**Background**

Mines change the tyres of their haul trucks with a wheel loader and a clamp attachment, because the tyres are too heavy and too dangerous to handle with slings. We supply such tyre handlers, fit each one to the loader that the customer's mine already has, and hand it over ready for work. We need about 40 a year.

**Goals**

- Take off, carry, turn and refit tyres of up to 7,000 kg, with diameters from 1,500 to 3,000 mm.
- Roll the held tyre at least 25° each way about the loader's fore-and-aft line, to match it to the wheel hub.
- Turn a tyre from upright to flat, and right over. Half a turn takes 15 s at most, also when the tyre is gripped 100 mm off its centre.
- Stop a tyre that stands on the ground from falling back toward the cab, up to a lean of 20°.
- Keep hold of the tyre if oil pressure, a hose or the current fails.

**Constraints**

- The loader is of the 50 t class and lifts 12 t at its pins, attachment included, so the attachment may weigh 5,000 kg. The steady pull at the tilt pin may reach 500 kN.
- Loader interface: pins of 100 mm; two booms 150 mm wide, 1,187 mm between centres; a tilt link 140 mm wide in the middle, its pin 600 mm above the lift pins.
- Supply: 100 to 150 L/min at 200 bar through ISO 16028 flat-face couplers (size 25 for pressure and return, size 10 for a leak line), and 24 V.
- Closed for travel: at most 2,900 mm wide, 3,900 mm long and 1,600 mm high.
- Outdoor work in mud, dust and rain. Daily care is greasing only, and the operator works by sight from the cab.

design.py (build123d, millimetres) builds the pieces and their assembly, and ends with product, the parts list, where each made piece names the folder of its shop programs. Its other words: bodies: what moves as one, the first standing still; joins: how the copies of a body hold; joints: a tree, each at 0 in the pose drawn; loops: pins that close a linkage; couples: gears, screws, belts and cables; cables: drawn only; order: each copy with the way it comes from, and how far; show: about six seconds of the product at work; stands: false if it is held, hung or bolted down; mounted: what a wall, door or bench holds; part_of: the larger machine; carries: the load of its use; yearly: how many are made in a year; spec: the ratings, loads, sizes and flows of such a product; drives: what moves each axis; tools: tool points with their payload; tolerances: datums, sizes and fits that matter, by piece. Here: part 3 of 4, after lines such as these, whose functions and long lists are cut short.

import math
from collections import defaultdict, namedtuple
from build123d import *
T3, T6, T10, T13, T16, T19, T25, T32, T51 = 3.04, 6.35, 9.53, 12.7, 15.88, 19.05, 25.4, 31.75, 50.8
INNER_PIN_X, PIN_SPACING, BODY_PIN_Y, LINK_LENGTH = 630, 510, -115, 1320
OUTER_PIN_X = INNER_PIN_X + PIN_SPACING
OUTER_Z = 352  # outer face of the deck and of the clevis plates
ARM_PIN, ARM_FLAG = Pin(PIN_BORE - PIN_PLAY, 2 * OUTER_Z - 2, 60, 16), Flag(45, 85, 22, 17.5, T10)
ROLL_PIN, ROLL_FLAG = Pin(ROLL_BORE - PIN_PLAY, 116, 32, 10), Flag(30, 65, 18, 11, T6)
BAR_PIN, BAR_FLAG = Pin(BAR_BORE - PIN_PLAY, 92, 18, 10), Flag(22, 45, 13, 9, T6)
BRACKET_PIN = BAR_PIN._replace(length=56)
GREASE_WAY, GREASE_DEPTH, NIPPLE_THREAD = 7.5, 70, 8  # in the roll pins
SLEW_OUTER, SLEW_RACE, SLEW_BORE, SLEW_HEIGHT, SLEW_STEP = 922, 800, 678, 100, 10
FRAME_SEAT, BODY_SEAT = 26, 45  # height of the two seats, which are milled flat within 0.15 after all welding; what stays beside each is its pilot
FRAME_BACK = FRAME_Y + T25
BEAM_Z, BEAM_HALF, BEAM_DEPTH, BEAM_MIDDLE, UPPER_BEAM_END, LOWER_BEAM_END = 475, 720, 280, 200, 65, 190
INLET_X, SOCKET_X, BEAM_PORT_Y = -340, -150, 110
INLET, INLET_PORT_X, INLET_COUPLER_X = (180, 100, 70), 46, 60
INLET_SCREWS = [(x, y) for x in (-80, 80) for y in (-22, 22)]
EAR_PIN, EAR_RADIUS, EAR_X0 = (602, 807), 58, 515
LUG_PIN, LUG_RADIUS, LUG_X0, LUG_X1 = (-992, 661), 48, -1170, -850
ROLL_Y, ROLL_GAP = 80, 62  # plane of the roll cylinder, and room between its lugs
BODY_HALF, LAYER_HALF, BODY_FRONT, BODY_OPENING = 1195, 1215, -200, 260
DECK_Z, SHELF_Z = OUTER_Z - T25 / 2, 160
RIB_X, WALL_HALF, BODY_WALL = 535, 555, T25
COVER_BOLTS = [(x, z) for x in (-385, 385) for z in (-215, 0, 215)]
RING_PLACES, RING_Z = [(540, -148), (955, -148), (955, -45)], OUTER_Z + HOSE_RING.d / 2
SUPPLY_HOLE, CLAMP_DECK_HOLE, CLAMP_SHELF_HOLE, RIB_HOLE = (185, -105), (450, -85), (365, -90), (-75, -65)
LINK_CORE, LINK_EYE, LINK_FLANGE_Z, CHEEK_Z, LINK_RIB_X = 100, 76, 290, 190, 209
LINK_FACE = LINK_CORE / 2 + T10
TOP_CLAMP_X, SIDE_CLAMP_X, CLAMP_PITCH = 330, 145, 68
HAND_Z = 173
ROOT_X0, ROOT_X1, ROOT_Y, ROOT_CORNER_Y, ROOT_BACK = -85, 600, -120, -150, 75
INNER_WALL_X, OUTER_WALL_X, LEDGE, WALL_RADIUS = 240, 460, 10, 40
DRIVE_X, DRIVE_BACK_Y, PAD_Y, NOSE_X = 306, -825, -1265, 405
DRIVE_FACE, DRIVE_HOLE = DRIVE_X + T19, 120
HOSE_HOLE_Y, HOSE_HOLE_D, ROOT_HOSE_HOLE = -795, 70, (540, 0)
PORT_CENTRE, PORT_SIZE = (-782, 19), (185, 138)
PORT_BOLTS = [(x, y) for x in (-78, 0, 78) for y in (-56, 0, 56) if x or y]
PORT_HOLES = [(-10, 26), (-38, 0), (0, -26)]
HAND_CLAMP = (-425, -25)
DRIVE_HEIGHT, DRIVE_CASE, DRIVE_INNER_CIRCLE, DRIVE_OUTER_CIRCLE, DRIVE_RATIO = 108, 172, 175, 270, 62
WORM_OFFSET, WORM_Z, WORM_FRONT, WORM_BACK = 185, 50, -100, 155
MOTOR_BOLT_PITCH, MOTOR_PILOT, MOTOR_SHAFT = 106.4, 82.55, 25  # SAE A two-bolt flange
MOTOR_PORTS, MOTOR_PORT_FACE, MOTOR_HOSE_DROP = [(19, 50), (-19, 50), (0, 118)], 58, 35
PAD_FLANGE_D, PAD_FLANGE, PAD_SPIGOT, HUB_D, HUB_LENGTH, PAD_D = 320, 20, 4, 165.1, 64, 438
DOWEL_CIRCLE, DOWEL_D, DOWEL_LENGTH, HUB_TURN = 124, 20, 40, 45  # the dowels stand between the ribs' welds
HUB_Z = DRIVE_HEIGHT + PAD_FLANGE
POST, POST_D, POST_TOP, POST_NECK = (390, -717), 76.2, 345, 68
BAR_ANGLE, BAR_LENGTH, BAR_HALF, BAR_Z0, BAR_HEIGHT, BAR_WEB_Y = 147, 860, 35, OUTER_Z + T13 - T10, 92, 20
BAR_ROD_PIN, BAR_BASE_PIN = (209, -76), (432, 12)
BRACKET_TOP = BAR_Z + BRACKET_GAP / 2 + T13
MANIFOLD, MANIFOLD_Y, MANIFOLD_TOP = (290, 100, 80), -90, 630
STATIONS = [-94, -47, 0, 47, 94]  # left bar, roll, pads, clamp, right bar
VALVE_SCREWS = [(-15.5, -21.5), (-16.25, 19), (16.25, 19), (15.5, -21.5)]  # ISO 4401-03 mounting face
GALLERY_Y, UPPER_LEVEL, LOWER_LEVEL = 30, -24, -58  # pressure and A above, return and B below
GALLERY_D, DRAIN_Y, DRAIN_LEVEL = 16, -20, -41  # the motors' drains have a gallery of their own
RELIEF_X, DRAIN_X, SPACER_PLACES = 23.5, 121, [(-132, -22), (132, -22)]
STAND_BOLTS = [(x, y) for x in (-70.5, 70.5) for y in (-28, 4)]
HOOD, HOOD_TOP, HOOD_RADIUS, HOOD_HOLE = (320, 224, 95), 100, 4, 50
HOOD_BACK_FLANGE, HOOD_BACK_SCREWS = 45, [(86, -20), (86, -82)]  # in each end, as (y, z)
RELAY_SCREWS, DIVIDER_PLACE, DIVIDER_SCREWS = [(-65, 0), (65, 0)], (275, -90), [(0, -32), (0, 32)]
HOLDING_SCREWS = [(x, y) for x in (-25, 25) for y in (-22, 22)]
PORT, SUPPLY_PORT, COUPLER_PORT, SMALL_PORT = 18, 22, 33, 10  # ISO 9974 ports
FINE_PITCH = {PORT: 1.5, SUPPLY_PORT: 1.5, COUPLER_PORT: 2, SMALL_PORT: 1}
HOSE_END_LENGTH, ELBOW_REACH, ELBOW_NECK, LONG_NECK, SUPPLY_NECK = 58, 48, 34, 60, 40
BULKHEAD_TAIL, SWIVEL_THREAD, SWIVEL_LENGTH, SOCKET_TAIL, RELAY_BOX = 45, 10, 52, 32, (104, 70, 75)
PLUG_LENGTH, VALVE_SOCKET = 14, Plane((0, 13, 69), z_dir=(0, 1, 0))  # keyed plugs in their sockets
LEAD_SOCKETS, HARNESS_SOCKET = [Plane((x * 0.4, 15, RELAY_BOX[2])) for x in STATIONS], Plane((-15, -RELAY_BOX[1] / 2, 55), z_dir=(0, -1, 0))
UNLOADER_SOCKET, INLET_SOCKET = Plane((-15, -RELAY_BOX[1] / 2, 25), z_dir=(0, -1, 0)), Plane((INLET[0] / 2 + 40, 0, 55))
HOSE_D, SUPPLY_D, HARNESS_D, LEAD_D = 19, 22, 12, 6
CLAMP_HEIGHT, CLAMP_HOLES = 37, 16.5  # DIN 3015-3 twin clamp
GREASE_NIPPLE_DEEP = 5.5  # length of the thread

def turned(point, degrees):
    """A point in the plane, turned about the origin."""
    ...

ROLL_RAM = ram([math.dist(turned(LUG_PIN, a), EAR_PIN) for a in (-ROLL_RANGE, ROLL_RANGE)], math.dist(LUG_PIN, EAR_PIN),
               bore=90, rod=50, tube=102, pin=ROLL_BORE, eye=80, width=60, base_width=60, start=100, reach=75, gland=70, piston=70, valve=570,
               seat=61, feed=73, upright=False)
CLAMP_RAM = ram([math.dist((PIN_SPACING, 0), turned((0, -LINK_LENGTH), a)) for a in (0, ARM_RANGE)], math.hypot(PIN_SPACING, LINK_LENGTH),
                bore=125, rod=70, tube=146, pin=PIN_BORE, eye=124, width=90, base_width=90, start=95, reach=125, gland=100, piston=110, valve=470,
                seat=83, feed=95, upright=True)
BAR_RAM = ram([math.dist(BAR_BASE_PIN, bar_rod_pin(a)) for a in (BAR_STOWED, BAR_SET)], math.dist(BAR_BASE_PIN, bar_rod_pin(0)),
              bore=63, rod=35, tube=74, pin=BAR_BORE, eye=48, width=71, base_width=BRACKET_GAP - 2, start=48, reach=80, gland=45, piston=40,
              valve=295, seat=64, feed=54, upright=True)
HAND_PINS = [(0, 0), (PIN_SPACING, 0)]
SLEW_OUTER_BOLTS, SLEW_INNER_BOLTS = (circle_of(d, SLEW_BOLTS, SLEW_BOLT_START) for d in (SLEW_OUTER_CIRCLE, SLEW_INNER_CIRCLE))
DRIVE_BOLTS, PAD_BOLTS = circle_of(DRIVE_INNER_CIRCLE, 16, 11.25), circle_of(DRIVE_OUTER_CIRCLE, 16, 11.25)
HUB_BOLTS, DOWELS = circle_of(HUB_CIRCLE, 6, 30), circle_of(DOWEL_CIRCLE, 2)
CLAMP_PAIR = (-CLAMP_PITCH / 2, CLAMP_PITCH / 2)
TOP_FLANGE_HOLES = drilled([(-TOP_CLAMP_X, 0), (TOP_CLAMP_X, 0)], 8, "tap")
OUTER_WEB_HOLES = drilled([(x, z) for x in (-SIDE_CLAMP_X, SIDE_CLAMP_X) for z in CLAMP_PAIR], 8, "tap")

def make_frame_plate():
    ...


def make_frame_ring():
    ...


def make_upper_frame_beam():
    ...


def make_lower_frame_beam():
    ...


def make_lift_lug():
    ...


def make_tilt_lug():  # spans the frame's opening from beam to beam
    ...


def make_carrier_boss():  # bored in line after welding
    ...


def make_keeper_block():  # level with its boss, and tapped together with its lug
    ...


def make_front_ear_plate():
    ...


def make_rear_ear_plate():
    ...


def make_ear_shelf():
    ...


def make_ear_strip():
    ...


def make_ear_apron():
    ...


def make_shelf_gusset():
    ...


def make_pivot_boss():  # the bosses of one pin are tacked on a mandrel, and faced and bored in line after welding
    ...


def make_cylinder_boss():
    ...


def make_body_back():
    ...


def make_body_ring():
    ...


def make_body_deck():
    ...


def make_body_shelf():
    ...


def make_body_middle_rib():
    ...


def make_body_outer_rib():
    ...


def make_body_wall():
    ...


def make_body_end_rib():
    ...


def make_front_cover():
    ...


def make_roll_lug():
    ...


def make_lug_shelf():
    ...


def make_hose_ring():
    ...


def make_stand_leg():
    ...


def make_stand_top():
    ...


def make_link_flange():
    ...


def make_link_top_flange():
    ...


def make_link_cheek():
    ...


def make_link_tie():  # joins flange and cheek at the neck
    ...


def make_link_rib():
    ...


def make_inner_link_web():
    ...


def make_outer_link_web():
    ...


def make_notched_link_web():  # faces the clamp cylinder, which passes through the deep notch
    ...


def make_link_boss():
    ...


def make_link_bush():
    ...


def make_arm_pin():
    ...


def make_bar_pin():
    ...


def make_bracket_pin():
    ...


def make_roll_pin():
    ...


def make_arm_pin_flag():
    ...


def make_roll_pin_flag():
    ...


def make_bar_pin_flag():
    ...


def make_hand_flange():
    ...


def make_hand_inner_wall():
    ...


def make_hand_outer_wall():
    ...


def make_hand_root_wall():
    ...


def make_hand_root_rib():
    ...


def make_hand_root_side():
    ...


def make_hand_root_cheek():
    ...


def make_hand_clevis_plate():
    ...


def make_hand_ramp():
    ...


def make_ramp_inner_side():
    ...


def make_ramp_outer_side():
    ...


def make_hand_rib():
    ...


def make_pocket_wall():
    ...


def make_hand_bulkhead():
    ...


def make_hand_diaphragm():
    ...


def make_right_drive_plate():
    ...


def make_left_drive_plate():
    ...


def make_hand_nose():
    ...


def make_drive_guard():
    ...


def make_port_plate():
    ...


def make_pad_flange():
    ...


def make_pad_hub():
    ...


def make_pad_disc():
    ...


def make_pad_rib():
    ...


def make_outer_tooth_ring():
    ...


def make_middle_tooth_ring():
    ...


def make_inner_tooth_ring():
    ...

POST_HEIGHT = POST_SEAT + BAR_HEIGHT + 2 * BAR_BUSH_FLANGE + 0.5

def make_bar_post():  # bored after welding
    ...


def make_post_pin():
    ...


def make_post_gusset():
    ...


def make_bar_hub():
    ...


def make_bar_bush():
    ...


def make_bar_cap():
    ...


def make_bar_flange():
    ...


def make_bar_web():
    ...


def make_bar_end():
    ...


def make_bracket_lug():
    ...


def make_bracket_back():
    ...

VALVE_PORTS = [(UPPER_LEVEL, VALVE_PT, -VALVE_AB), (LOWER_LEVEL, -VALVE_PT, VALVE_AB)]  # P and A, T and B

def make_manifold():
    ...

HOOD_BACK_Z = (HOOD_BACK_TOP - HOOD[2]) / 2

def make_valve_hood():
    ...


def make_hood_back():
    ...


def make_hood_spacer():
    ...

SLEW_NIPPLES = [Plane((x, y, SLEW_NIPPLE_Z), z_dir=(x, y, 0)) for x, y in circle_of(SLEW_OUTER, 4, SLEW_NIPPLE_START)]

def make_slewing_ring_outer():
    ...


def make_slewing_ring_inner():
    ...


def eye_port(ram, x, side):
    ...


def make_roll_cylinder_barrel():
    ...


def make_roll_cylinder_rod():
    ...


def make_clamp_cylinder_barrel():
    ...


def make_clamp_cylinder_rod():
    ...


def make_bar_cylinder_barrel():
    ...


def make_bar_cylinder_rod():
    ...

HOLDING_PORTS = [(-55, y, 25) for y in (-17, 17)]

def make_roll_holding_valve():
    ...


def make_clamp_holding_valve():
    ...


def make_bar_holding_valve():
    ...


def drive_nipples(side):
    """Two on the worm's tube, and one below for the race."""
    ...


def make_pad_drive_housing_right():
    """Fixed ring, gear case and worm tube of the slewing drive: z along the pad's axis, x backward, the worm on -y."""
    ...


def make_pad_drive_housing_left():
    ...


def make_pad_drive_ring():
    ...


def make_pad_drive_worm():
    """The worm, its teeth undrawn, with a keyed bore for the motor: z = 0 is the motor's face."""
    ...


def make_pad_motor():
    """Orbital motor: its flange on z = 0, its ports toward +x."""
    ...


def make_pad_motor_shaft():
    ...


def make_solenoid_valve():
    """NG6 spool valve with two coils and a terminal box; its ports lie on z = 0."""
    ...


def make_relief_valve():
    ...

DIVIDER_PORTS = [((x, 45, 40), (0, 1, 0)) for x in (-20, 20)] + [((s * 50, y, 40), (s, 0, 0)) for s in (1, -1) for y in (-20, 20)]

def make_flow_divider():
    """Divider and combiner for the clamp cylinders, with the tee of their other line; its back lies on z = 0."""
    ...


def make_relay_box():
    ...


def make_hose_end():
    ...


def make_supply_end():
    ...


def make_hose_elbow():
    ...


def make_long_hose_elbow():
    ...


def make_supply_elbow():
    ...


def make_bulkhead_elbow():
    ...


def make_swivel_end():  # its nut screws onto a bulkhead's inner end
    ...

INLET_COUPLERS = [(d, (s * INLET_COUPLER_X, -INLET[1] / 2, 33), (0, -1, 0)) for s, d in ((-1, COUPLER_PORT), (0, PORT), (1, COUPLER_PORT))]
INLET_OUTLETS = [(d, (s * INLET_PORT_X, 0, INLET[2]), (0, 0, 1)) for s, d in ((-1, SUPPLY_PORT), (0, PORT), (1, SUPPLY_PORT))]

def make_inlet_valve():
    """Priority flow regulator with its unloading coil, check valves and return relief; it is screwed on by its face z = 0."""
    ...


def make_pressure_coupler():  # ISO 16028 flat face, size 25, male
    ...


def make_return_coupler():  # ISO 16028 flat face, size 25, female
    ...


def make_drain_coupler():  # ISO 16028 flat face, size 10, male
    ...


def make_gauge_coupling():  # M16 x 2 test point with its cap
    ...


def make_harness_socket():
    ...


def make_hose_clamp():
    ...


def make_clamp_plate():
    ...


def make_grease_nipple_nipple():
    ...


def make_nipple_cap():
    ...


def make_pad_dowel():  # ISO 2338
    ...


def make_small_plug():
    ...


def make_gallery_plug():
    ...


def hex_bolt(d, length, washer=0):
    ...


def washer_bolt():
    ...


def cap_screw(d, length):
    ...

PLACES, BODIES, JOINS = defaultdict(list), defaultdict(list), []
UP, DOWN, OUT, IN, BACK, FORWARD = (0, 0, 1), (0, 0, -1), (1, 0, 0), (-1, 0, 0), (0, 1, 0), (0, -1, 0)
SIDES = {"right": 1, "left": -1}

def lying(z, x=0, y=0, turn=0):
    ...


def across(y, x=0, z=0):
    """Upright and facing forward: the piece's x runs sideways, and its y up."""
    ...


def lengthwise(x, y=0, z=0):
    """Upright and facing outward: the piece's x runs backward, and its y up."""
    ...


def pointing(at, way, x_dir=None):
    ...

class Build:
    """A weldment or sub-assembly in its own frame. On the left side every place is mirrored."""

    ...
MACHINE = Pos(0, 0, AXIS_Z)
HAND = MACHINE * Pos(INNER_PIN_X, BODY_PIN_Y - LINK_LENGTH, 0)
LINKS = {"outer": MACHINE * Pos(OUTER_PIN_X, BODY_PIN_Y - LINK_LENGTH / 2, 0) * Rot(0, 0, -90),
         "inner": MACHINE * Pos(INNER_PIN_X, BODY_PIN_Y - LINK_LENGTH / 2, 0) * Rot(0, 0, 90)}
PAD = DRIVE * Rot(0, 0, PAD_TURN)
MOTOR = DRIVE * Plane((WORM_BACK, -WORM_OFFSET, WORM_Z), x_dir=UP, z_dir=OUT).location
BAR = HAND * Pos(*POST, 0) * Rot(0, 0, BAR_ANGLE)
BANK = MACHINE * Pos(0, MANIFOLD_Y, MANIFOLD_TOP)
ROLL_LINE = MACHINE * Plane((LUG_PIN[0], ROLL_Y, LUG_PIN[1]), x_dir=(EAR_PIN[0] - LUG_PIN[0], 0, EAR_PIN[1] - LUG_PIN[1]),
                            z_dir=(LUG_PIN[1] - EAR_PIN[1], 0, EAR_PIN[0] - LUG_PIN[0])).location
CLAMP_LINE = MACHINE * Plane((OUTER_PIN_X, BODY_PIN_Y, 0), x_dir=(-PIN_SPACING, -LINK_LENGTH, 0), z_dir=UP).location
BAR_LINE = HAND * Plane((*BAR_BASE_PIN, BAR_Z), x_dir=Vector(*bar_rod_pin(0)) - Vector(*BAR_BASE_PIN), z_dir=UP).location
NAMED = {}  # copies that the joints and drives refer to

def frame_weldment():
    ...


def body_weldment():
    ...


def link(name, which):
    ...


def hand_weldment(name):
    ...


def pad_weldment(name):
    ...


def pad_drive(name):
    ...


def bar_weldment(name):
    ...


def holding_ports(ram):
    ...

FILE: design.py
def cylinder(name, kind, ram, line, side=1, greased=()):
    """A cylinder with its holding valve and hose ends. Its base and rod eyes have a nipple on the sides given, and a plug opposite."""
    b = Build(f"{name} barrel", line, side)
    NAMED[name] = [b.place(f"{kind} cylinder barrel", Plane.XY),
                   b.within(f"{name} rod").place(f"{kind} cylinder rod", lying(0, ram.drawn - ram.closed))]
    b.step(NAMED[name])
    b.fit(f"{kind} holding valve", lying(ram.seat, ram.valve))
    b.fit("Holding valve screw", *[lying(ram.seat + 50, ram.valve + x, y) for x, y in HOLDING_SCREWS])
    for port in holding_ports(ram):
        b.fit("Hose end", port, travel=20)
    for part, x, s in zip((b, b.within(f"{name} rod")), (0, ram.drawn), greased):
        part.fit("Grease nipple", eye_port(ram, x, s), travel=20)
        part.fit("Small plug", eye_port(ram, x, -s), travel=20)
    return b


def pinned(b, kind, plane, pin, flag, piece=None):
    """A pin with its flag, which is welded round the spigot from above only, and the bolt that keeps it."""
    group = Build(b.body, b.frame, b.side)
    shank = group.weld(piece or f"{kind} pin", plane, None, flat=False)
    group.weld(f"{kind} pin flag", plane.offset(flag.thickness / 2), plane.z_dir, shank, travel=50)
    b.add(shank.lower(), group, plane.z_dir, pin.length + 20)
    b.fit(f"{kind} pin bolt with thread lock", Plane(plane.from_local_coords((flag.tail, 0, flag.thickness)), z_dir=plane.z_dir), travel=40)
    return shank


def hose_clamp(b, plane):
    b.fit("Hose clamp", plane, travel=50)
    b.fit("Clamp plate", plane.offset(CLAMP_HEIGHT), travel=30)
    b.fit("Clamp bolt", plane.offset(CLAMP_HEIGHT + 4), travel=70)


def station_port(x, upper):
    """A port on the manifold's front; its elbow leans toward the side that the hose serves."""
    lean = -1 if x < 0 or x == 0 and not upper else 1
    return pointing((x, -MANIFOLD[1] / 2, UPPER_LEVEL if upper else LOWER_LEVEL), FORWARD, (0.57 * lean, 0, -0.82))


def supply_port(s):
    return pointing((s * MANIFOLD[0] / 2, GALLERY_Y, UPPER_LEVEL if s > 0 else LOWER_LEVEL), (s, 0, 0), (0, -0.2, -0.98))


def drain_port(s):
    return pointing((s * MANIFOLD[0] / 2, DRAIN_Y, DRAIN_LEVEL), (s, 0, 0), (0, -0.2, -0.98))


DRAIN_OUTLET = pointing((DRAIN_X, DRAIN_Y, -MANIFOLD[2]), DOWN)


def valve_bank():
    b = Build("body", BANK)
    b.step([b.place("Manifold", Plane.XY)])
    b.fit("Small plug", *[pointing((x + feed_x, MANIFOLD[1] / 2, level), BACK) for x in STATIONS for level, feed_x, _ in VALVE_PORTS], travel=20)
    b.fit("Gallery plug", pointing((MANIFOLD[0] / 2, GALLERY_Y, LOWER_LEVEL), OUT), travel=30)
    b.fit("Gauge coupling", pointing((-MANIFOLD[0] / 2, GALLERY_Y, UPPER_LEVEL), IN), travel=30)
    b.fit("Relief valve", pointing((RELIEF_X, GALLERY_Y, -MANIFOLD[2]), DOWN))
    for x in STATIONS:
        b.fit("Solenoid valve", lying(0, x))
        b.fit("Valve screw", *[lying(37, x + a, c) for a, c in VALVE_SCREWS])
    for piece, upper in (("Hose elbow", False), ("Long hose elbow", True)):
        for x in STATIONS:
            b.fit(piece, station_port(x, upper))
    for s in (1, -1):
        b.fit("Hose elbow", drain_port(s))
        b.fit("Supply elbow", supply_port(s))
    b.fit("Hose end", DRAIN_OUTLET)
    return b


def hood():
    b = Build("body", BANK * Pos(0, 0, HOOD_TOP))
    b.step([b.place("Valve hood", Plane.XY)])
    b.step([b.place("Hood back", lying(HOOD_BACK_Z))], BACK, 60)
    for s in (1, -1):
        b.fit("Hood screw with thread lock", *[pointing((s * HOOD[0] / 2, y, z), (s, 0, 0)) for y, z in HOOD_BACK_SCREWS], travel=30)
    return b


def port_on(seat, at, way):
    return Plane(seat.from_local_coords(at), z_dir=seat.from_local_coords(way) - seat.origin)


INLET_SEAT, BEAM_SOCKET = pointing((INLET_X, FRAME_BACK + BEAM_PORT_Y, BEAM_Z), DOWN), lying(BEAM_Z + T19, SOCKET_X, FRAME_BACK + BEAM_PORT_Y)
INLET_ENDS = [port_on(INLET_SEAT, at, way) for d, at, way in INLET_OUTLETS]
RELAY, DIVIDER = lying(OUTER_Z, 0, MANIFOLD_Y), across(-T25, *DIVIDER_PLACE)
DIVIDER_ENDS = [port_on(DIVIDER, *port) for port in DIVIDER_PORTS]
MOTOR_ELBOWS = [(piece, pointing((MOTOR_PORT_FACE, y, z), OUT, (0, *turned((0, 1), MOTOR_HOSE_DROP))))
                for piece, (y, z) in zip(("Long hose elbow", "Long hose elbow", "Hose elbow"), MOTOR_PORTS)]
BULKHEADS = [pointing((OUTER_WALL_X + T13, PORT_CENTRE[0] + y, PORT_CENTRE[1] + z), OUT, BACK) for y, z in PORT_HOLES]
SWIVELS = [pointing(port.offset(-BULKHEAD_TAIL).origin, IN) for port in BULKHEADS]


def port_plate(name):
    """Made up on the bench with the three motor hoses, which then go in ahead of it."""
    b = Build(f"{name} hand", HAND, SIDES[name])
    b.step([b.place("Port plate", lengthwise(OUTER_WALL_X + T13 / 2, *PORT_CENTRE), flat=True)])
    for piece, planes in (("Bulkhead elbow", BULKHEADS), ("Swivel end", SWIVELS)):
        for plane in planes[::-1]:
            b.fit(piece, plane)
    return b


def hand(name):
    b = hand_weldment(name)
    b.add(f"{name} pad drive", pad_drive(name), IN)
    b.fit("Drive bolt with thread lock", *[pointing((DRIVE_FACE, PAD_Y + y, z), OUT) for y, z in DRIVE_BOLTS])
    pad = b.within(f"{name} pad", HAND.inverse() * PAD * Rot(0, 0, HUB_TURN))
    pad.fit("Pad flange", lying(DRIVE_HEIGHT))
    pad.fit("Pad bolt with thread lock", *[lying(HUB_Z, x, y) for x, y in PAD_BOLTS])
    b.add(f"{name} pad", pad_weldment(name), IN)
    pad.fit("Hub bolt with thread lock", *[pointing((x, y, DRIVE_HEIGHT - PAD_SPIGOT), DOWN) for x, y in HUB_BOLTS], travel=300)
    motor, rotor = (b.within(body, HAND.inverse() * MOTOR) for body in (b.body, f"{name} pad rotor"))
    NAMED[name, "motor"] = [motor.place("Pad motor", Plane.XY), rotor.place("Pad motor shaft", Plane.XY)]
    b.steps.append({"put": NAMED[name, "motor"], "path": [[v * 57 for v in b.way(*BACK)], [v * 400 for v in b.way(*IN)]]})
    for s in (1, -1):
        screw = motor.place("Motor screw", lying(15, 0, s * MOTOR_BOLT_PITCH / 2))
        b.steps.append({"put": [screw], "path": [[v * 150 for v in b.way(*BACK)], [v * 400 for v in b.way(*IN)]]})
    for piece, plane in MOTOR_ELBOWS[::-1]:
        motor.fit(piece, plane)
    b.add(f"{name} port plate", port_plate(name), OUT, 200)
    b.fit("Port plate bolt", *[pointing((OUTER_WALL_X + T13, PORT_CENTRE[0] + y, PORT_CENTRE[1] + z), OUT) for y, z in PORT_BOLTS])
    for z in CLAMP_PAIR:
        hose_clamp(b, pointing((OUTER_WALL_X, HAND_CLAMP[0], HAND_CLAMP[1] + z), OUT, BACK))
    b.add(f"{name} bar", bar_weldment(name), UP)
    b.fit("Bar cap", lying(HAND_Z + POST_HEIGHT + T6 / 2, *POST), flat=True)
    b.fit("Cap bolt with thread lock", lying(HAND_Z + POST_HEIGHT + T6, *POST))
    b.add(f"{name} bar cylinder", cylinder(f"{name} bar cylinder", "Bar", BAR_RAM, BAR_LINE, b.side, (-1, 1)), OUT)
    pinned(b, "Bar", lying(BRACKET_TOP, *BAR_BASE_PIN, 180), BRACKET_PIN, BAR_FLAG, "Bracket pin")
    pinned(b.within(f"{name} bar", HAND.inverse() * BAR), "Bar", lying(BAR_Z0 + BAR_HEIGHT, *BAR_ROD_PIN, 90), BAR_PIN, BAR_FLAG)
    return b

def whole_machine():
    frame = frame_weldment()
    body = frame.within("body")
    frame.fit("Harness socket", BEAM_SOCKET)
    seat = pointing((0, BODY_SEAT, 0), BACK)
    frame.step([frame.place("Slewing ring outer", seat), body.place("Slewing ring inner", seat)], FORWARD)
    for port in SLEW_NIPPLES:
        frame.fit("Grease nipple", port_on(seat, port.origin, port.z_dir), travel=30)
    frame.fit("Frame bolt", *[pointing((x, FRAME_BACK, z), BACK) for x, z in SLEW_OUTER_BOLTS], travel=120)
    frame.add("body", body_weldment(), FORWARD)
    heads = [pointing((x, BODY_SEAT + SLEW_HEIGHT - SLEW_STEP, z), BACK) for x, z in SLEW_INNER_BOLTS]
    upper = [body.place("Body bolt", head) for head in heads if head.origin.Z > 0]
    body.steps.append({"put": upper, "path": [[0, 135, 0], [0, 0, -150], [0, 500, 0]]})  # in under the tilt pin's bosses
    body.fit("Body bolt", *[head for head in heads if head.origin.Z < 0], travel=600)
    frame.step([frame.place("Inlet valve", INLET_SEAT)], BACK)
    frame.fit("Inlet valve screw", *[port_on(INLET_SEAT, (x, y, INLET[2]), UP) for x, y in INLET_SCREWS])
    for k, coupler, end in ((1, "Drain coupler", "Hose end"), (0, "Return coupler", "Supply end"), (2, "Pressure coupler", "Supply end")):
        frame.fit(coupler, port_on(INLET_SEAT, *INLET_COUPLERS[k][1:]))
        frame.fit(end, INLET_ENDS[k])
    frame.add("roll cylinder", cylinder("roll cylinder", "Roll", ROLL_RAM, ROLL_LINE), (-0.6, 0, 1))
    for b, (x, z), s in ((body, LUG_PIN, -1), (frame, EAR_PIN, 1)):
        face = pointing((x, ROLL_Y + s * (ROLL_GAP / 2 + T25), z), (0, s, 0), DOWN)
        pinned(b, "Roll", face, ROLL_PIN, ROLL_FLAG)
        b.fit("Grease nipple", face.offset(ROLL_PIN.head), travel=30)
    divider = Build("body", MACHINE)
    divider.step([divider.place("Flow divider", DIVIDER)])
    for plane in DIVIDER_ENDS:
        divider.fit("Hose end", plane)
    body.steps.append({"group": "flow divider", "steps": divider.steps})
    body.steps.append({"put": ["@flow divider"], "path": [[-80, 0, 0], [0, -10, 0], [0, 0, 30], [0, -400, 0]]})
    body.fit("Divider screw", *[DIVIDER.offset(70).shift_origin(DIVIDER.from_local_coords((x, y, 70))) for x, y in DIVIDER_SCREWS], travel=300)
    for name, side in SIDES.items():
        arm = Build("body", MACHINE, side, frame.steps)
        arm.add(f"{name} inner link", link(name, "inner"), (0.3, -1, 0))
        arm.add(f"{name} clamp cylinder", cylinder(f"{name} clamp cylinder", "Clamp", CLAMP_RAM, CLAMP_LINE, side, (1, -1)), OUT, 900)
        arm.add(f"{name} outer link", link(name, "outer"), OUT)
        for x, turn in ((INNER_PIN_X, 0), (OUTER_PIN_X, 180)):
            pinned(arm, "Arm", lying(OUTER_Z, x, BODY_PIN_Y, turn), ARM_PIN, ARM_FLAG)
        arm.add(f"{name} hand", hand(name), FORWARD)
        for x, y in HAND_PINS:
            pinned(Build(f"{name} hand", HAND, side, frame.steps), "Arm", lying(OUTER_Z, x, y, -90), ARM_PIN, ARM_FLAG)
        outer = Build(f"{name} outer link", LINKS["outer"], side, frame.steps)
        for hole in TOP_FLANGE_HOLES:
            hose_clamp(outer, lying(LINK_FLANGE_Z, hole.x))
        for hole in OUTER_WEB_HOLES:
            hose_clamp(outer, pointing((hole.x, LINK_FACE, hole.y), BACK))
    body.step([body.place("Relay box", RELAY)], FORWARD)
    body.fit("Relay box bolt with thread lock", *[lying(OUTER_Z + 4, x, MANIFOLD_Y + y) for x, y in RELAY_SCREWS], travel=40)
    body.add("valve bank", valve_bank(), UP)
    bank = body.within("body", MACHINE.inverse() * BANK)
    for x, y in STAND_BOLTS[::-1]:
        bank.steps.append({"put": [bank.place("Stand bolt with thread lock", pointing((x, y, -MANIFOLD[2] - T6), DOWN))],
                           "path": [[0, 0, -70], [0, -400, 0]]})
    bank.fit("Hood spacer", *[lying(0, x, y) for x, y in SPACER_PLACES])
    bank.add("hood", hood(), UP, 200)
    bank.fit("Hood bolt", *[lying(HOOD_TOP, x, y) for x, y in SPACER_PLACES], travel=130)
    body.fit("Front cover", across(BODY_FRONT - BODY_WALL - T6 / 2), flat=True)
    body.fit("Cover bolt with thread lock", *[across(BODY_FRONT - BODY_WALL - T6, x, z) for x, z in COVER_BOLTS])
    return frame.steps


ORDER = whole_machine()

# ------------------------------------------------------------------ hoses and leads
# Oil: 100 to 150 L/min at 200 bar from the loader's third function. The inlet valve behind the couplers returns it all until a coil is on;
#   then it sends 25 L/min through the roll bearing to the manifold, which has the relief valve and the gauge coupling.
#   Pressure, return and drain have three different couplers. Check valves in the inlet valve keep a reversed supply out of the manifold, and
#   if the return coupler is open, the inlet valve holds the return at 20 bar by spilling it into the drain.
#   Valve 1 works the left bar, 2 the roll cylinder, 3 both pad motors in series (so that they turn alike), 4 both clamp cylinders through
#   the divider (the arms move in step: there is no side shift), and 5 the right bar. A centred spool shuts P and opens A and B to T.
#   The motors' cases drain through a gallery, a hose and a coupler of their own, straight to the loader's tank.
#   The hoses have two wire braids. They slide in the rings, and their bows give the length that the open arms take.
#   Each is crimped to its ends and wrapped in a spiral guard before it is fitted; the ends go in alone and the guard is undrawn
# Brakes: a twin counterbalance valve on each cylinder, and the self-locking worm of each pad.
# Current: one rail, 24 V, from the loader through the socket and the harness (14 x 1 mm2) to the relay box, which has its fuse of 7.5 A.
#   It feeds the ten coils of the valves and the unloading coil, 1.25 A each and four at most at a time, by one lead (3 x 1 mm2) to each valve.
#   The harness and the unloading coil's lead are sleeved and tied to the return hose where they pass the decks.
# Stop: the handset is in the cab. Opening the clamp takes a second, held switch. The stop button drops the stop relay:
#   the pump is unloaded, all spools centre, and the brakes hold.
# The operator works by eye, so there are no encoders or sensors.
NECKS = {"Hose elbow": ELBOW_NECK, "Long hose elbow": LONG_NECK, "Bulkhead elbow": ELBOW_NECK, "Supply elbow": SUPPLY_NECK}
PAD_SEATS, BAR_SEATS, ROLL_SEATS = [(0, 0), (-26, 0), (-13, -22)], [(13, -22), (26, 0)], [(-13, 22), (13, 22)]  # places in a hose ring
PAD_TWIST = [(-13, 6), (-26, -17), (0, -17)]  # halfway between two rings
MOTOR_LOOPS = [((128, -838, 58), (-0.3, -0.75, 0.7)), ((128, -875, 36), (-0.2, -0.75, 0.7)), ((160, -812, 8), (-0.6, -0.6, 0.6))]
CABLES = []


def cable(d, *stations):
    """Where a station gives no direction, the run follows its two neighbours."""
    through = []
    for k, (body, at, way) in enumerate(stations):
        if way is None:
            here = Vector(at)
            way = ((here - Vector(stations[k - 1][1])).normalized() + (Vector(stations[k + 1][1]) - here).normalized()).normalized()
        through.append([body, at, list(way)])
    CABLES.append({"d": d, "finish": "black rubber", "through": through})


def via(b, at, way=None):
    return b.body, b.point(*at), way and b.way(*way)


def backward(*stations):
    return [(body, at, way and [-v for v in way]) for body, at, way in reversed(stations)]


def from_elbow(b, piece, port):
    return via(b, port.from_local_coords((ELBOW_REACH, 0, NECKS[piece])), port.x_dir)


def from_end(b, port, length=HOSE_END_LENGTH):
    return via(b, port.from_local_coords((0, 0, length)), port.z_dir * math.copysign(1, length))


def from_station(x, upper):
    return from_elbow(Build("body", BANK), "Long hose elbow" if upper else "Hose elbow", station_port(x, upper))


def in_ring(b, ring, seat):
    return via(b, (RING_PLACES[ring][0], RING_PLACES[ring][1] + seat[0], RING_Z + seat[1]), OUT)


def in_clamp(b, at, way):
    return [via(b, Vector(at) + Vector(way) * s * 15, way) for s in (-1, 1)]


def pad_hose(name, k):
    """From the first ring, along the outer link, to the port plate on the hand."""
    body, outer, on_hand = (Build(*where, SIDES[name])
                            for where in (("body", MACHINE), (f"{name} outer link", LINKS["outer"]), (f"{name} hand", HAND)))
    seat, level, held = PAD_SEATS[k], 1 - k, [c + h for c in CLAMP_PAIR[::-1] for h in (CLAMP_HOLES, -CLAMP_HOLES)][k]
    lane = LINK_FACE + CLAMP_HEIGHT / 2
    return [in_ring(body, 0, seat), via(body, (750, RING_PLACES[0][1] + PAD_TWIST[k][0], RING_Z + PAD_TWIST[k][1])),
            in_ring(body, 1, PAD_SEATS[(k + 1) % 3]),
            via(body, (1112 + 10 * k, -266 + 21 * k, 376 + 3 * k), (1, -0.55, -0.2)),
            via(outer, (-452 - 21 * k, 104, 255 - 12 * k), (0.1, 0.1, -1)),
            via(outer, (-400 - 14 * k, 100, 32 + held), (1, -0.1, -0.75)),
            *in_clamp(outer, (-SIDE_CLAMP_X, lane, held), OUT), *in_clamp(outer, (SIDE_CLAMP_X, lane, held), OUT),
            via(outer, (425, 140, -102 + 26 * level), OUT),
            via(on_hand, (PIN_SPACING + 66, 0, -22 + 22 * level), (-0.2, -1, 0.35)),
            via(on_hand, (ROOT_HOSE_HOLE[0], ROOT_Y + T13 / 2, 22 * level), (-0.3, -1, 0)),
            *in_clamp(on_hand, (OUTER_WALL_X + CLAMP_HEIGHT / 2, HAND_CLAMP[0], HAND_CLAMP[1] + held), FORWARD),
            *backward(from_elbow(on_hand, "Bulkhead elbow", BULKHEADS[k]))]


def motor_hose(name, k):
    """From the port plate, across the hand, to the motor."""
    on_hand, (y, z) = Build(f"{name} hand", HAND, SIDES[name]), [(12, 12), (-16, 4), (6, -16)][k]
    return [from_end(on_hand, SWIVELS[k], SWIVEL_LENGTH), via(on_hand, (INNER_WALL_X + T13 / 2, HOSE_HOLE_Y + y, z), IN),
            via(on_hand, *MOTOR_LOOPS[k]),
            *backward(from_elbow(Build(on_hand.body, MOTOR, on_hand.side), *MOTOR_ELBOWS[k]))]


def bar_hose(name, k):
    side, seat, lane = SIDES[name], BAR_SEATS[k], (-CLAMP_HOLES, CLAMP_HOLES)[k]
    body, outer, barrel = (Build(*where, side) for where in (("body", MACHINE), (f"{name} outer link", LINKS["outer"]),
                                                             (f"{name} bar cylinder barrel", BAR_LINE)))
    port, z = holding_ports(BAR_RAM)[k], LINK_FLANGE_Z + CLAMP_HEIGHT / 2
    return [from_station(side * STATIONS[-1], k == 1), via(body, (250, -172 - 14 * k, 496 + 24 * k), (1, 0.1, -0.1)),
            via(body, (420, -150 + 8 * k, 428 + 22 * k), (1, 0.15, -0.5)), in_ring(body, 0, seat),
            in_ring(body, 2, (-12 + 24 * k, -4)), via(body, (1098 + lane, -62 + lane, 392), (1, -0.7, -0.08)),
            via(outer, (-575, lane - 4, 366), (1, 0.1, -0.3)), via(outer, (-480, lane, 319), (1, 0, -0.3)),
            *in_clamp(outer, (-TOP_CLAMP_X, lane, z), OUT), *in_clamp(outer, (TOP_CLAMP_X, lane, z), OUT),
            via(outer, (500, lane + 52, 356), (1, 0.35, 0.3)),
            via(Build(f"{name} hand", HAND, side), (PIN_SPACING + 36 + lane, -25, 408), (-0.25, -1, 0.45)), *backward(from_end(barrel, port))]


def clamp_hose(name, k):
    """From the divider, behind the inner pin, and in a bow that the swinging cylinder draws on, to the holding valve."""
    side = SIDES[name]
    body, barrel, lift = Build("body", MACHINE, side), Build(f"{name} clamp cylinder barrel", CLAMP_LINE, side), 30 * k
    port = holding_ports(CLAMP_RAM)[k]
    return [from_end(Build("body", MACHINE), DIVIDER_ENDS[3 - side + k]), via(body, (RIB_X, -65, 38 * k - 108), OUT),
            via(body, (INNER_PIN_X + 110, -50, 34 * k - 118), OUT),
            via(body, (850 - lift, -44, -12 + 10 * k), (0.1, 0, 1)), via(body, (960 - 10 * k, -48 - 4 * k, 96 + lift), (1, -0.3, 0)),
            via(body, (1030 + lift, -205, 96 + 26 * k), (0.1, -1, 0)), *backward(from_end(barrel, port))]


def lay_hoses():
    body, left, bank, frame = Build("body", MACHINE), Build("body", MACHINE, -1), Build("body", BANK), Build("frame", MACHINE)
    box, barrel = Build("body", MACHINE * RELAY.location), Build("roll cylinder barrel", ROLL_LINE)
    for name, side in SIDES.items():
        b = Build("body", MACHINE, side)
        cable(HOSE_D, from_station(0, side > 0), via(b, (190, -198, 430), (1, 0, -0.1)), via(b, (400, -174, 418), (1, 0.2, -0.1)), *pad_hose(name, 0))
        cable(HOSE_D, from_elbow(bank, "Hose elbow", drain_port(side)), via(b, (244, -138, 460), (1, -0.15, -0.9)), via(b, (400, -156, 378), OUT),
              *pad_hose(name, 2))
        for k in range(3):
            cable(HOSE_D, *motor_hose(name, k))
        for k in range(2):
            cable(HOSE_D, *bar_hose(name, k))
            cable(HOSE_D, *clamp_hose(name, k))
    cable(HOSE_D, *backward(*pad_hose("left", 1)), via(body, (0, -198, 385), OUT), *pad_hose("right", 1))
    for k, port in enumerate(holding_ports(ROLL_RAM)):
        cable(HOSE_D, from_station(STATIONS[1], k == 1), via(left, (190, -176 - 26 * k, 456), (1, 0, 0.05)),
              via(left, (400, -176 - 4 * k, 452 + 24 * k), (1, 0.15, -0.25)), in_ring(left, 0, ROLL_SEATS[k]),
              via(left, (730 + 20 * k, -144 + 30 * k, 444), (1, 0.12, 0.3)), via(left, (825 + 40 * k, -72, 545), (-0.05, 0.5, 1)),
              via(barrel, (265 - 10 * k, -82 + 24 * k, 38 + 32 * k), (1, 0.35, 0.55)), *backward(from_end(barrel, port)))
    for k, s in enumerate((-1, 1)):
        cable(HOSE_D, from_station(STATIONS[3], k == 1), via(body, (165 + 15 * k, -170 - 20 * k, 456), (1, 0.25, -0.5)),
              via(body, (262 + 8 * s, -118 - 9 * s, 424), (1, 1.2, -0.1)),
              via(body, (392 + 10 * s, -34 - 8 * s, 452), (1, 0.6, 0.7)), via(body, (460 + 12 * s, -10, 534), (0.25, 0, 1)),
              via(body, (476 + 12 * s, -76, 602), (0.1, -1, 0)),
              via(body, (474 + 12 * s, -142, 534), (-0.1, 0, -1)),
              via(body, (CLAMP_DECK_HOLE[0] + 14 * s, CLAMP_DECK_HOLE[1], DECK_Z), (-0.15, 0.1, -1)),
              via(body, (CLAMP_SHELF_HOLE[0] + 15 * s, CLAMP_SHELF_HOLE[1], SHELF_Z), (-0.65, 0.05, -1)),
              *backward(from_end(body, DIVIDER_ENDS[k])))
    for s in (1, -1):
        cable(SUPPLY_D, from_end(frame, INLET_ENDS[1 + s]), via(frame, (-262 + 32 * s, 240, 40 + 30 * s), (0.5, -0.7, -1)),
              via(body, (s * 35, 20, -50), (0.35 + 0.35 * s, -1, 0.1)),
              via(body, (s * SUPPLY_HOLE[0], SUPPLY_HOLE[1] + 8, SHELF_Z), (s * 0.2, 0, 1)),
              via(body, (s * SUPPLY_HOLE[0], SUPPLY_HOLE[1] + 12, DECK_Z), (0, 0.05, 1)),
              *backward(from_elbow(bank, "Supply elbow", supply_port(s))))
    cable(HOSE_D, from_end(frame, INLET_ENDS[1]), via(frame, (-262, 262, 15), (0.5, -0.6, -1)), via(body, (0, 20, -85), (0.4, -1, 0.15)),
          via(body, (SUPPLY_HOLE[0] - 14, SUPPLY_HOLE[1] - 18, SHELF_Z), (0.2, 0, 1)),
          via(body, (SUPPLY_HOLE[0] - 16, SUPPLY_HOLE[1] - 14, DECK_Z), (-0.25, 0, 1)), *backward(from_end(bank, DRAIN_OUTLET)))
    leads = ((HARNESS_D, from_end(frame, BEAM_SOCKET, -SOCKET_TAIL), HARNESS_SOCKET),
             (LEAD_D, from_end(Build("frame", MACHINE * INLET_SEAT.location), INLET_SOCKET, PLUG_LENGTH), UNLOADER_SOCKET))
    for k, (d, start, socket) in enumerate(leads):
        x, z = 10 - SUPPLY_HOLE[0] - 12 * k, OUTER_Z + socket.origin.Z
        cable(d, start, via(frame, (-166 - 14 * k, 250, 150), (0.2, -0.6, -1)), via(body, (-40 - 12 * k, 30, 25), (0.15, -1, -0.1)),
              via(body, (-70 - 10 * k, -120 + 9 * k, 40), (-0.8, -0.4, 0.4)),
              via(body, (x, SUPPLY_HOLE[1] - 20, SHELF_Z), (-0.2, 0, 1)), via(body, (x, SUPPLY_HOLE[1] - 20, DECK_Z), UP),
              via(body, (-110, -170, z), (1, -0.35, 0)), via(body, (-55, -180, z), OUT), *backward(from_end(box, socket, PLUG_LENGTH)))
    for x, socket in zip(STATIONS, LEAD_SOCKETS):
        gap = x + STATIONS[3] / 2  # between two coils
        cable(LEAD_D, from_end(box, socket, PLUG_LENGTH), via(bank, (gap, 98, -40), UP), via(bank, (gap, 98, 36), UP),
              *backward(from_end(Build("body", BANK * Pos(x, 0)), VALVE_SOCKET, PLUG_LENGTH)))


lay_hoses()

# ------------------------------------------------------------------ assembly
# Bolts as (thread, length), class 10.9. Those with a short grip come with a patch of thread lock; the others hold by their preload.
HEX_BOLTS = {"Frame bolt": (20, 90), "Body bolt": (20, 120), "Port plate bolt": (8, 25), "Clamp bolt": (8, 50),
             "Hood bolt": (8, 110), "Hood screw with thread lock": (6, 10),
             "Arm pin bolt with thread lock": (16, 30), "Roll pin bolt with thread lock": (10, 20), "Bar pin bolt with thread lock": (8, 16),
             "Cap bolt with thread lock": (12, 20), "Stand bolt with thread lock": (10, 20), "Relay box bolt with thread lock": (8, 16),
             "Cover bolt with thread lock": (12, 20)}
CAP_SCREWS = {"Motor screw": (12, 30), "Holding valve screw": (8, 60), "Valve screw": (5, 45), "Divider screw": (8, 80), "Inlet valve screw": (8, 80)}


def copies(piece, shape):
    return [place * shape for place in PLACES[piece]]


if __name__ == "__main__":
    assembly = Compound(children=[
        *copies("Frame plate", make_frame_plate()),  # Frame plate
        *copies("Frame ring", make_frame_ring()),  # Frame ring
        *copies("Upper frame beam", make_upper_frame_beam()),  # Upper frame beam
        *copies("Lower frame beam", make_lower_frame_beam()),  # Lower frame beam
        *copies("Lift lug", make_lift_lug()),  # Lift lug
        *copies("Tilt lug", make_tilt_lug()),  # Tilt lug
        *copies("Carrier boss", make_carrier_boss()),  # Carrier boss
        *copies("Keeper block", make_keeper_block()),  # Keeper block
        *copies("Front ear plate", make_front_ear_plate()),  # Front ear plate
        *copies("Rear ear plate", make_rear_ear_plate()),  # Rear ear plate
        *copies("Ear shelf", make_ear_shelf()),  # Ear shelf
        *copies("Ear strip", make_ear_strip()),  # Ear strip
        *copies("Ear apron", make_ear_apron()),  # Ear apron
        *copies("Shelf gusset", make_shelf_gusset()),  # Shelf gusset
        *copies("Pivot boss", make_pivot_boss()),  # Pivot boss
        *copies("Cylinder boss", make_cylinder_boss()),  # Cylinder boss
        *copies("Body back", make_body_back()),  # Body back
        *copies("Body ring", make_body_ring()),  # Body ring
        *copies("Body deck", make_body_deck()),  # Body deck
        *copies("Body shelf", make_body_shelf()),  # Body shelf
        *copies("Body middle rib", make_body_middle_rib()),  # Body middle rib
        *copies("Body outer rib", make_body_outer_rib()),  # Body outer rib
        *copies("Body wall", make_body_wall()),  # Body wall
        *copies("Body end rib", make_body_end_rib()),  # Body end rib
        *copies("Front cover", make_front_cover()),  # Front cover
        *copies("Roll lug", make_roll_lug()),  # Roll lug
        *copies("Lug shelf", make_lug_shelf()),  # Lug shelf
        *copies("Hose ring", make_hose_ring()),  # Hose ring
        *copies("Stand leg", make_stand_leg()),  # Stand leg
        *copies("Stand top", make_stand_top()),  # Stand top
        *copies("Link flange", make_link_flange()),  # Link flange
        *copies("Link top flange", make_link_top_flange()),  # Link top flange
        *copies("Link cheek", make_link_cheek()),  # Link cheek
        *copies("Link tie", make_link_tie()),  # Link tie
        *copies("Link rib", make_link_rib()),  # Link rib
        *copies("Inner link web", make_inner_link_web()),  # Inner link web
        *copies("Outer link web", make_outer_link_web()),  # Outer link web
        *copies("Notched link web", make_notched_link_web()),  # Notched link web
        *copies("Link boss", make_link_boss()),  # Link boss
        *copies("Link bush", make_link_bush()),  # Link bush
        *copies("Arm pin", make_arm_pin()),  # Arm pin
        *copies("Arm pin flag", make_arm_pin_flag()),  # Arm pin flag
        *copies("Roll pin", make_roll_pin()),  # Roll pin
        *copies("Roll pin flag", make_roll_pin_flag()),  # Roll pin flag
        *copies("Bar pin", make_bar_pin()),  # Bar pin
        *copies("Bar pin flag", make_bar_pin_flag()),  # Bar pin flag
        *copies("Hand flange", make_hand_flange()),  # Hand flange
        *copies("Hand inner wall", make_hand_inner_wall()),  # Hand inner wall
        *copies("Hand outer wall", make_hand_outer_wall()),  # Hand outer wall
        *copies("Hand root wall", make_hand_root_wall()),  # Hand root wall
        *copies("Hand root rib", make_hand_root_rib()),  # Hand root rib
        *copies("Hand root side", make_hand_root_side()),  # Hand root side
        *copies("Hand root cheek", make_hand_root_cheek()),  # Hand root cheek
        *copies("Hand clevis plate", make_hand_clevis_plate()),  # Hand clevis plate
        *copies("Hand ramp", make_hand_ramp()),  # Hand ramp
        *copies("Ramp inner side", make_ramp_inner_side()),  # Ramp inner side
        *copies("Ramp outer side", make_ramp_outer_side()),  # Ramp outer side
        *copies("Hand rib", make_hand_rib()),  # Hand rib
        *copies("Pocket wall", make_pocket_wall()),  # Pocket wall
        *copies("Hand bulkhead", make_hand_bulkhead()),  # Hand bulkhead
        *copies("Hand diaphragm", make_hand_diaphragm()),  # Hand diaphragm
        *copies("Right drive plate", make_right_drive_plate()),  # Right drive plate
        *copies("Left drive plate", make_left_drive_plate()),  # Left drive plate
        *copies("Hand nose", make_hand_nose()),  # Hand nose
        *copies("Drive guard", make_drive_guard()),  # Drive guard
        *copies("Port plate", make_port_plate()),  # Port plate
        *copies("Pad flange", make_pad_flange()),  # Pad flange
        *copies("Pad hub", make_pad_hub()),  # Pad hub
        *copies("Pad disc", make_pad_disc()),  # Pad disc
        *copies("Pad rib", make_pad_rib()),  # Pad rib
        *copies("Outer tooth ring", make_outer_tooth_ring()),  # Outer tooth ring
        *copies("Middle tooth ring", make_middle_tooth_ring()),  # Middle tooth ring
        *copies("Inner tooth ring", make_inner_tooth_ring()),  # Inner tooth ring
        *copies("Bar post", make_bar_post()),  # Bar post
        *copies("Post pin", make_post_pin()),  # Post pin
        *copies("Post gusset", make_post_gusset()),  # Post gusset
        *copies("Bar hub", make_bar_hub()),  # Bar hub
        *copies("Bar bush", make_bar_bush()),  # Bar bush
        *copies("Bar cap", make_bar_cap()),  # Bar cap
        *copies("Bar flange", make_bar_flange()),  # Bar flange
        *copies("Bar web", make_bar_web()),  # Bar web
        *copies("Bar end", make_bar_end()),  # Bar end
        *copies("Bracket lug", make_bracket_lug()),  # Bracket lug
        *copies("Bracket back", make_bracket_back()),  # Bracket back
        *copies("Manifold", make_manifold()),  # Manifold
        *copies("Valve hood", make_valve_hood()),  # Valve hood
        *copies("Hood back", make_hood_back()),  # Hood back
        *copies("Hood spacer", make_hood_spacer()),  # Hood spacer
        *copies("Bracket pin", make_bracket_pin()),  # Bracket pin
        *copies("Slewing ring outer", make_slewing_ring_outer()),  # Slewing ring outer
        *copies("Slewing ring inner", make_slewing_ring_inner()),  # Slewing ring inner
        *copies("Roll cylinder barrel", make_roll_cylinder_barrel()),  # Roll cylinder barrel
        *copies("Roll cylinder rod", make_roll_cylinder_rod()),  # Roll cylinder rod
        *copies("Clamp cylinder barrel", make_clamp_cylinder_barrel()),  # Clamp cylinder barrel
        *copies("Clamp cylinder rod", make_clamp_cylinder_rod()),  # Clamp cylinder rod
        *copies("Bar cylinder barrel", make_bar_cylinder_barrel()),  # Bar cylinder barrel
        *copies("Bar cylinder rod", make_bar_cylinder_rod()),  # Bar cylinder rod
        *copies("Roll holding valve", make_roll_holding_valve()),  # Roll holding valve
        *copies("Clamp holding valve", make_clamp_holding_valve()),  # Clamp holding valve
        *copies("Bar holding valve", make_bar_holding_valve()),  # Bar holding valve
        *copies("Pad drive housing right", make_pad_drive_housing_right()),  # Pad drive housing right
        *copies("Pad drive housing left", make_pad_drive_housing_left()),  # Pad drive housing left
        *copies("Pad drive ring", make_pad_drive_ring()),  # Pad drive ring
        *copies("Pad drive worm", make_pad_drive_worm()),  # Pad drive worm
        *copies("Pad motor", make_pad_motor()),  # Pad motor
        *copies("Pad motor shaft", make_pad_motor_shaft()),  # Pad motor shaft
        *copies("Solenoid valve", make_solenoid_valve()),  # Solenoid valve
        *copies("Relief valve", make_relief_valve()),  # Relief valve
        *copies("Flow divider", make_flow_divider()),  # Flow divider
        *copies("Relay box", make_relay_box()),  # Relay box
        *copies("Inlet valve", make_inlet_valve()),  # Inlet valve
        *copies("Gauge coupling", make_gauge_coupling()),  # Gauge coupling
        *copies("Hose end", make_hose_end()),  # Hose end
        *copies("Supply end", make_supply_end()),  # Supply end
        *copies("Hose elbow", make_hose_elbow()),  # Hose elbow
        *copies("Long hose elbow", make_long_hose_elbow()),  # Long hose elbow
        *copies("Supply elbow", make_supply_elbow()),  # Supply elbow
        *copies("Bulkhead elbow", make_bulkhead_elbow()),  # Bulkhead elbow
        *copies("Swivel end", make_swivel_end()),  # Swivel end
        *copies("Pressure coupler", make_pressure_coupler()),  # Pressure coupler
        *copies("Return coupler", make_return_coupler()),  # Return coupler
        *copies("Drain coupler", make_drain_coupler()),  # Drain coupler
        *copies("Harness socket", make_harness_socket()),  # Harness socket
        *copies("Hose clamp", make_hose_clamp()),  # Hose clamp
        *copies("Clamp plate", make_clamp_plate()),  # Clamp plate
        *copies("Grease nipple", make_grease_nipple_nipple()),  # Grease nipple
        *copies("Small plug", make_small_plug()),  # Small plug
        *copies("Gallery plug", make_gallery_plug()),  # Gallery plug
        *copies("Nipple cap", make_nipple_cap()),  # Nipple cap
        *copies("Pad dowel", make_pad_dowel()),  # Pad dowel
        *copies("Drive bolt with thread lock", washer_bolt()),  # Drive bolt with thread lock
        *copies("Pad bolt with thread lock", washer_bolt()),  # Pad bolt with thread lock
        *copies("Hub bolt with thread lock", washer_bolt()),  # Hub bolt with thread lock
        *copies("Frame bolt", hex_bolt(*HEX_BOLTS["Frame bolt"])),  # Frame bolt
        *copies("Body bolt", hex_bolt(*HEX_BOLTS["Body bolt"])),  # Body bolt
        *copies("Hood screw with thread lock", hex_bolt(*HEX_BOLTS["Hood screw with thread lock"])),  # Hood screw with thread lock
        *copies("Port plate bolt", hex_bolt(*HEX_BOLTS["Port plate bolt"])),  # Port plate bolt
        *copies("Clamp bolt", hex_bolt(*HEX_BOLTS["Clamp bolt"])),  # Clamp bolt
        *copies("Hood bolt", hex_bolt(*HEX_BOLTS["Hood bolt"])),  # Hood bolt
        *copies("Arm pin bolt with thread lock", hex_bolt(*HEX_BOLTS["Arm pin bolt with thread lock"])),  # Arm pin bolt with thread lock
        *copies("Roll pin bolt with thread lock", hex_bolt(*HEX_BOLTS["Roll pin bolt with thread lock"])),  # Roll pin bolt with thread lock
        *copies("Bar pin bolt with thread lock", hex_bolt(*HEX_BOLTS["Bar pin bolt with thread lock"])),  # Bar pin bolt with thread lock
        *copies("Cap bolt with thread lock", hex_bolt(*HEX_BOLTS["Cap bolt with thread lock"])),  # Cap bolt with thread lock
        *copies("Stand bolt with thread lock", hex_bolt(*HEX_BOLTS["Stand bolt with thread lock"])),  # Stand bolt with thread lock
        *copies("Relay box bolt with thread lock", hex_bolt(*HEX_BOLTS["Relay box bolt with thread lock"])),  # Relay box bolt with thread lock
        *copies("Cover bolt with thread lock", hex_bolt(*HEX_BOLTS["Cover bolt with thread lock"])),  # Cover bolt with thread lock
        *copies("Motor screw", cap_screw(*CAP_SCREWS["Motor screw"])),  # Motor screw
        *copies("Holding valve screw", cap_screw(*CAP_SCREWS["Holding valve screw"])),  # Holding valve screw
        *copies("Valve screw", cap_screw(*CAP_SCREWS["Valve screw"])),  # Valve screw
        *copies("Divider screw", cap_screw(*CAP_SCREWS["Divider screw"])),  # Divider screw
        *copies("Inlet valve screw", cap_screw(*CAP_SCREWS["Inlet valve screw"])),  # Inlet valve screw
    ])

# ------------------------------------------------------------------ product
PAINT, STEEL = "#2f343c paint", "structural steel S355"
SPECIAL = {"Link bush": ("phosphor bronze", "phosphor bronze"), "Bar bush": ("phosphor bronze", "phosphor bronze"),
           "Manifold": ("steel C45", "brass"),
           **{piece: ("structural steel S690QL", PAINT)  # round the arm pins
              for piece in ("Link flange", "Link top flange", "Link cheek", "Link tie", "Link boss", "Body deck", "Body shelf", "Hand flange",
                            "Hand clevis plate", "Pivot boss", "Cylinder boss")},
           **{f"{kind} pin": ("alloy steel 42CrMo4", "zinc steel") for kind in ("Arm", "Roll", "Bar", "Bracket", "Post")},
           **{piece: (STEEL, "zinc steel") for piece in ("Arm pin flag", "Roll pin flag", "Bar pin flag", "Bar cap", "Hood spacer")},
           **{f"{ring} tooth ring": ("wear steel 450 HB", PAINT) for ring in ("Outer", "Middle", "Inner")}}

def thread(male, d, start, way, length, pitch=None):
    end = Vector(start) + Vector(way) * length
    return {"male": male, "d": d, "pitch": pitch or FINE_PITCH.get(d) or {8: 1.25, 12: 1.75, 16: 2, 20: 2.5}[d], "from": list(start),
            "to": [end.X, end.Y, end.Z]}


def unit(name, grams, finish=PAINT, threads=(), material="steel"):
    return {"bought": name, "material": material, "finish": finish, "grams": grams, **({"threads": list(threads)} if threads else {})}


def fitting(name, grams, d=PORT, length=11):
    return unit(name, grams, "zinc steel", [thread(True, d, (0, 0, 0), DOWN, length)])


def nipple_threads(ports):
    return [thread(False, SMALL_PORT, port.origin, -port.z_dir, NIPPLE_THREAD) for port in ports]


def ram_pieces(kind, ram, barrel_grams, rod_grams):
    eyes = "greased bronze bushes" if ram.upright else "spherical plain bearings"
    name = f"hydraulic cylinder {ram.bore}/{ram.rod} x {ram.stroke:.0f}, double acting, eye ends with {eyes} for {ram.pin} mm pins, 250 bar"
    base, rod = (nipple_threads([eye_port(ram, x, s) for s in (1, -1) if ram.upright]) for x in (0, ram.closed))
    return {f"{kind} cylinder barrel": unit(name, barrel_grams,
                                            threads=[thread(False, 8, (ram.valve + x, y, ram.seat), DOWN, 13) for x, y in HOLDING_SCREWS] + base),
            f"{kind} cylinder rod": unit(name, rod_grams, "chrome", rod)}


SLEWING_RING = "four-point ball slewing bearing 678 x 922 x 100, sealed, no teeth, tilting moment 450 kN m"
SLEWING_DRIVE = f"worm gearbox slewing drive 9 inch, {DRIVE_RATIO}:1, self-locking, 8 kN m, tilting moment 35 kN m"
ORBITAL_MOTOR = "orbital hydraulic motor 160 cm3, 310 N m, SAE A flange, 25 mm keyed shaft, with cross-port relief set to 120 bar"
SYSTEM_BAR, CLAMP_BAR = 200, 175
HOLDING_SETTINGS = {"Roll": "set to 230 bar", "Clamp": f"set to 250 bar, with a relief of {CLAMP_BAR} bar on the closing line",
                    "Bar": "set to 180 bar, with throttles, and reliefs of 70 bar on the hoses' side that limit only the drive"}
BOUGHT = {
    "Slewing ring outer": unit(SLEWING_RING, 108000, "blackened steel",
                               [thread(False, 20, (x, y, SLEW_HEIGHT), DOWN, 42) for x, y in SLEW_OUTER_BOLTS] + nipple_threads(SLEW_NIPPLES)),
    "Slewing ring inner": unit(SLEWING_RING, 99000, "blackened steel"),
    **ram_pieces("Roll", ROLL_RAM, 27000, 16000), **ram_pieces("Clamp", CLAMP_RAM, 55000, 33000), **ram_pieces("Bar", BAR_RAM, 7500, 5000),
    **{f"{kind} holding valve": unit(f"twin counterbalance valve, 40 L/min, 4.5:1, {setting}", 2600,
                                     threads=[thread(False, PORT, at, OUT, 14) for at in HOLDING_PORTS])
       for kind, setting in HOLDING_SETTINGS.items()},
    **{f"Pad drive housing {name}": unit(SLEWING_DRIVE, 29000, threads=[thread(False, 16, (x, y, 0), UP, 34) for x, y in DRIVE_BOLTS] + [
        thread(False, 12, (WORM_BACK, s * MOTOR_BOLT_PITCH / 2 - side * WORM_OFFSET, WORM_Z), IN, 24) for s in (1, -1)]
        + nipple_threads(drive_nipples(side)))
       for name, side in SIDES.items()},
    "Pad drive ring": unit(SLEWING_DRIVE, 20000, threads=[thread(False, 16, (x, y, DRIVE_HEIGHT), DOWN, 32) for x, y in PAD_BOLTS]),
    "Pad drive worm": unit(SLEWING_DRIVE, 3700, "steel"),
    "Pad motor": unit(ORBITAL_MOTOR, 6000, threads=[thread(False, PORT, (MOTOR_PORT_FACE, y, z), IN, 14) for y, z in MOTOR_PORTS]),
    "Pad motor shaft": unit(ORBITAL_MOTOR, 1500, "steel"),
    "Solenoid valve": unit("solenoid directional valve 4/3 NG6, 80 L/min, 315 bar, two coils 24 V 30 W, terminal box", 2000, "black paint"),
    "Relief valve": fitting("relief valve cartridge M18x1.5, set to 200 bar", 200, length=12),
    "Flow divider": unit("flow divider and combiner 50:50, 25 L/min, 250 bar, with end-of-stroke make-up", 4300, "zinc steel",
                         [thread(False, PORT, at, -Vector(way), 14) for at, way in DIVIDER_PORTS]),
    "Relay box": unit("sealed fuse and relay box 24 V, fuse 7.5 A, stop relay, eleven coil outputs with diodes, IP67", 700, "black plastic",
                      material="PA6-GF30"),
    "Hose end": fitting("hydraulic hose end DN10, straight, with stud adaptor M18x1.5", 140),
    "Hose elbow": fitting("hydraulic hose end DN10, 90 degrees, with stud adaptor M18x1.5", 170),
    "Long hose elbow": fitting("hydraulic hose end DN10, 90 degrees long drop, with stud adaptor M18x1.5", 200),
    "Supply end": fitting("hydraulic hose end DN12, straight, with stud adaptor M22x1.5", 210, SUPPLY_PORT),
    "Supply elbow": fitting("hydraulic hose end DN12, 90 degrees, with stud adaptor M22x1.5", 260, SUPPLY_PORT),
    "Bulkhead elbow": fitting("hydraulic hose end DN10, 90 degrees, with bulkhead union 12L, M18x1.5", 220, length=BULKHEAD_TAIL),
    "Swivel end": unit("hydraulic hose end DN10, straight, with swivel nut 12L, M18x1.5", 90, "zinc steel",
                       [thread(False, PORT, (0, 0, -SWIVEL_THREAD), UP, SWIVEL_THREAD)]),
    "Inlet valve": unit("three-way priority flow regulator, 150 L/min in, 25 L/min out, 250 bar, with normally open unloading valve 24 V 30 W, "
                        "check valves in feed and return, and a relief of 20 bar from the return into the drain", 9200, "zinc steel",
                        [thread(False, d, at, -Vector(way), 20) for d, at, way in INLET_COUPLERS + INLET_OUTLETS]),
    "Pressure coupler": fitting("flat-face coupler ISO 16028 size 25, male, stud M33x2, 190 L/min", 850, COUPLER_PORT, 18),
    "Return coupler": fitting("flat-face coupler ISO 16028 size 25, female, stud M33x2, 190 L/min", 1400, COUPLER_PORT, 18),
    "Drain coupler": fitting("flat-face coupler ISO 16028 size 10, male, stud M18x1.5, 45 L/min", 170, length=12),
    "Gauge coupling": fitting("pressure test coupling M16x2 with cap, stud M22x1.5, 400 bar", 110, SUPPLY_PORT, 12),
    "Harness socket": unit("sealed bulkhead socket M22x1.5, 14 pins, keyed, 24 V 13 A", 90, "black plastic",
                           [thread(True, SUPPLY_PORT, (0, 0, 0), DOWN, 18)], "PA6-GF30"),
    "Hose clamp": unit("twin hose clamp body DIN 3015-3, 19 mm", 45, "#1f9c82 plastic", material="PP"),
    "Clamp plate": unit("cover plate for twin hose clamp DIN 3015-3", 50, "zinc steel"),
    "Grease nipple": fitting("grease nipple M10x1, DIN 71412 A, straight", 6.1, SMALL_PORT, GREASE_NIPPLE_DEEP),
    "Small plug": fitting("screw plug M10x1 with captive seal, hexagon socket 5, 400 bar", 7, SMALL_PORT, 8),
    "Gallery plug": fitting("screw plug M22x1.5 with captive seal, hexagon socket 10, 400 bar", 50, SUPPLY_PORT, 12),
    "Nipple cap": unit("dust cap for grease nipple DIN 71412", 0.5, "#c0281e plastic", material="LDPE"),
    "Pad dowel": {"bought": f"ISO2338 {DOWEL_D}x{DOWEL_LENGTH}"},
    **{f"{kind} bolt with thread lock": unit("hexagon bolt M16 x 45, class 10.9, with captive hardened washer and a patch of thread lock", 115,
                                             "zinc steel", [thread(True, 16, (0, 0, 0), DOWN, 42)]) for kind in ("Drive", "Pad", "Hub")},
    **{piece: {"bought": f"ISO4017 M{d}x{length}", "finish": "zinc steel"} for piece, (d, length) in HEX_BOLTS.items()},
    **{piece: {"bought": f"ISO4762 M{d}x{length}"} for piece, (d, length) in CAP_SCREWS.items()},
}
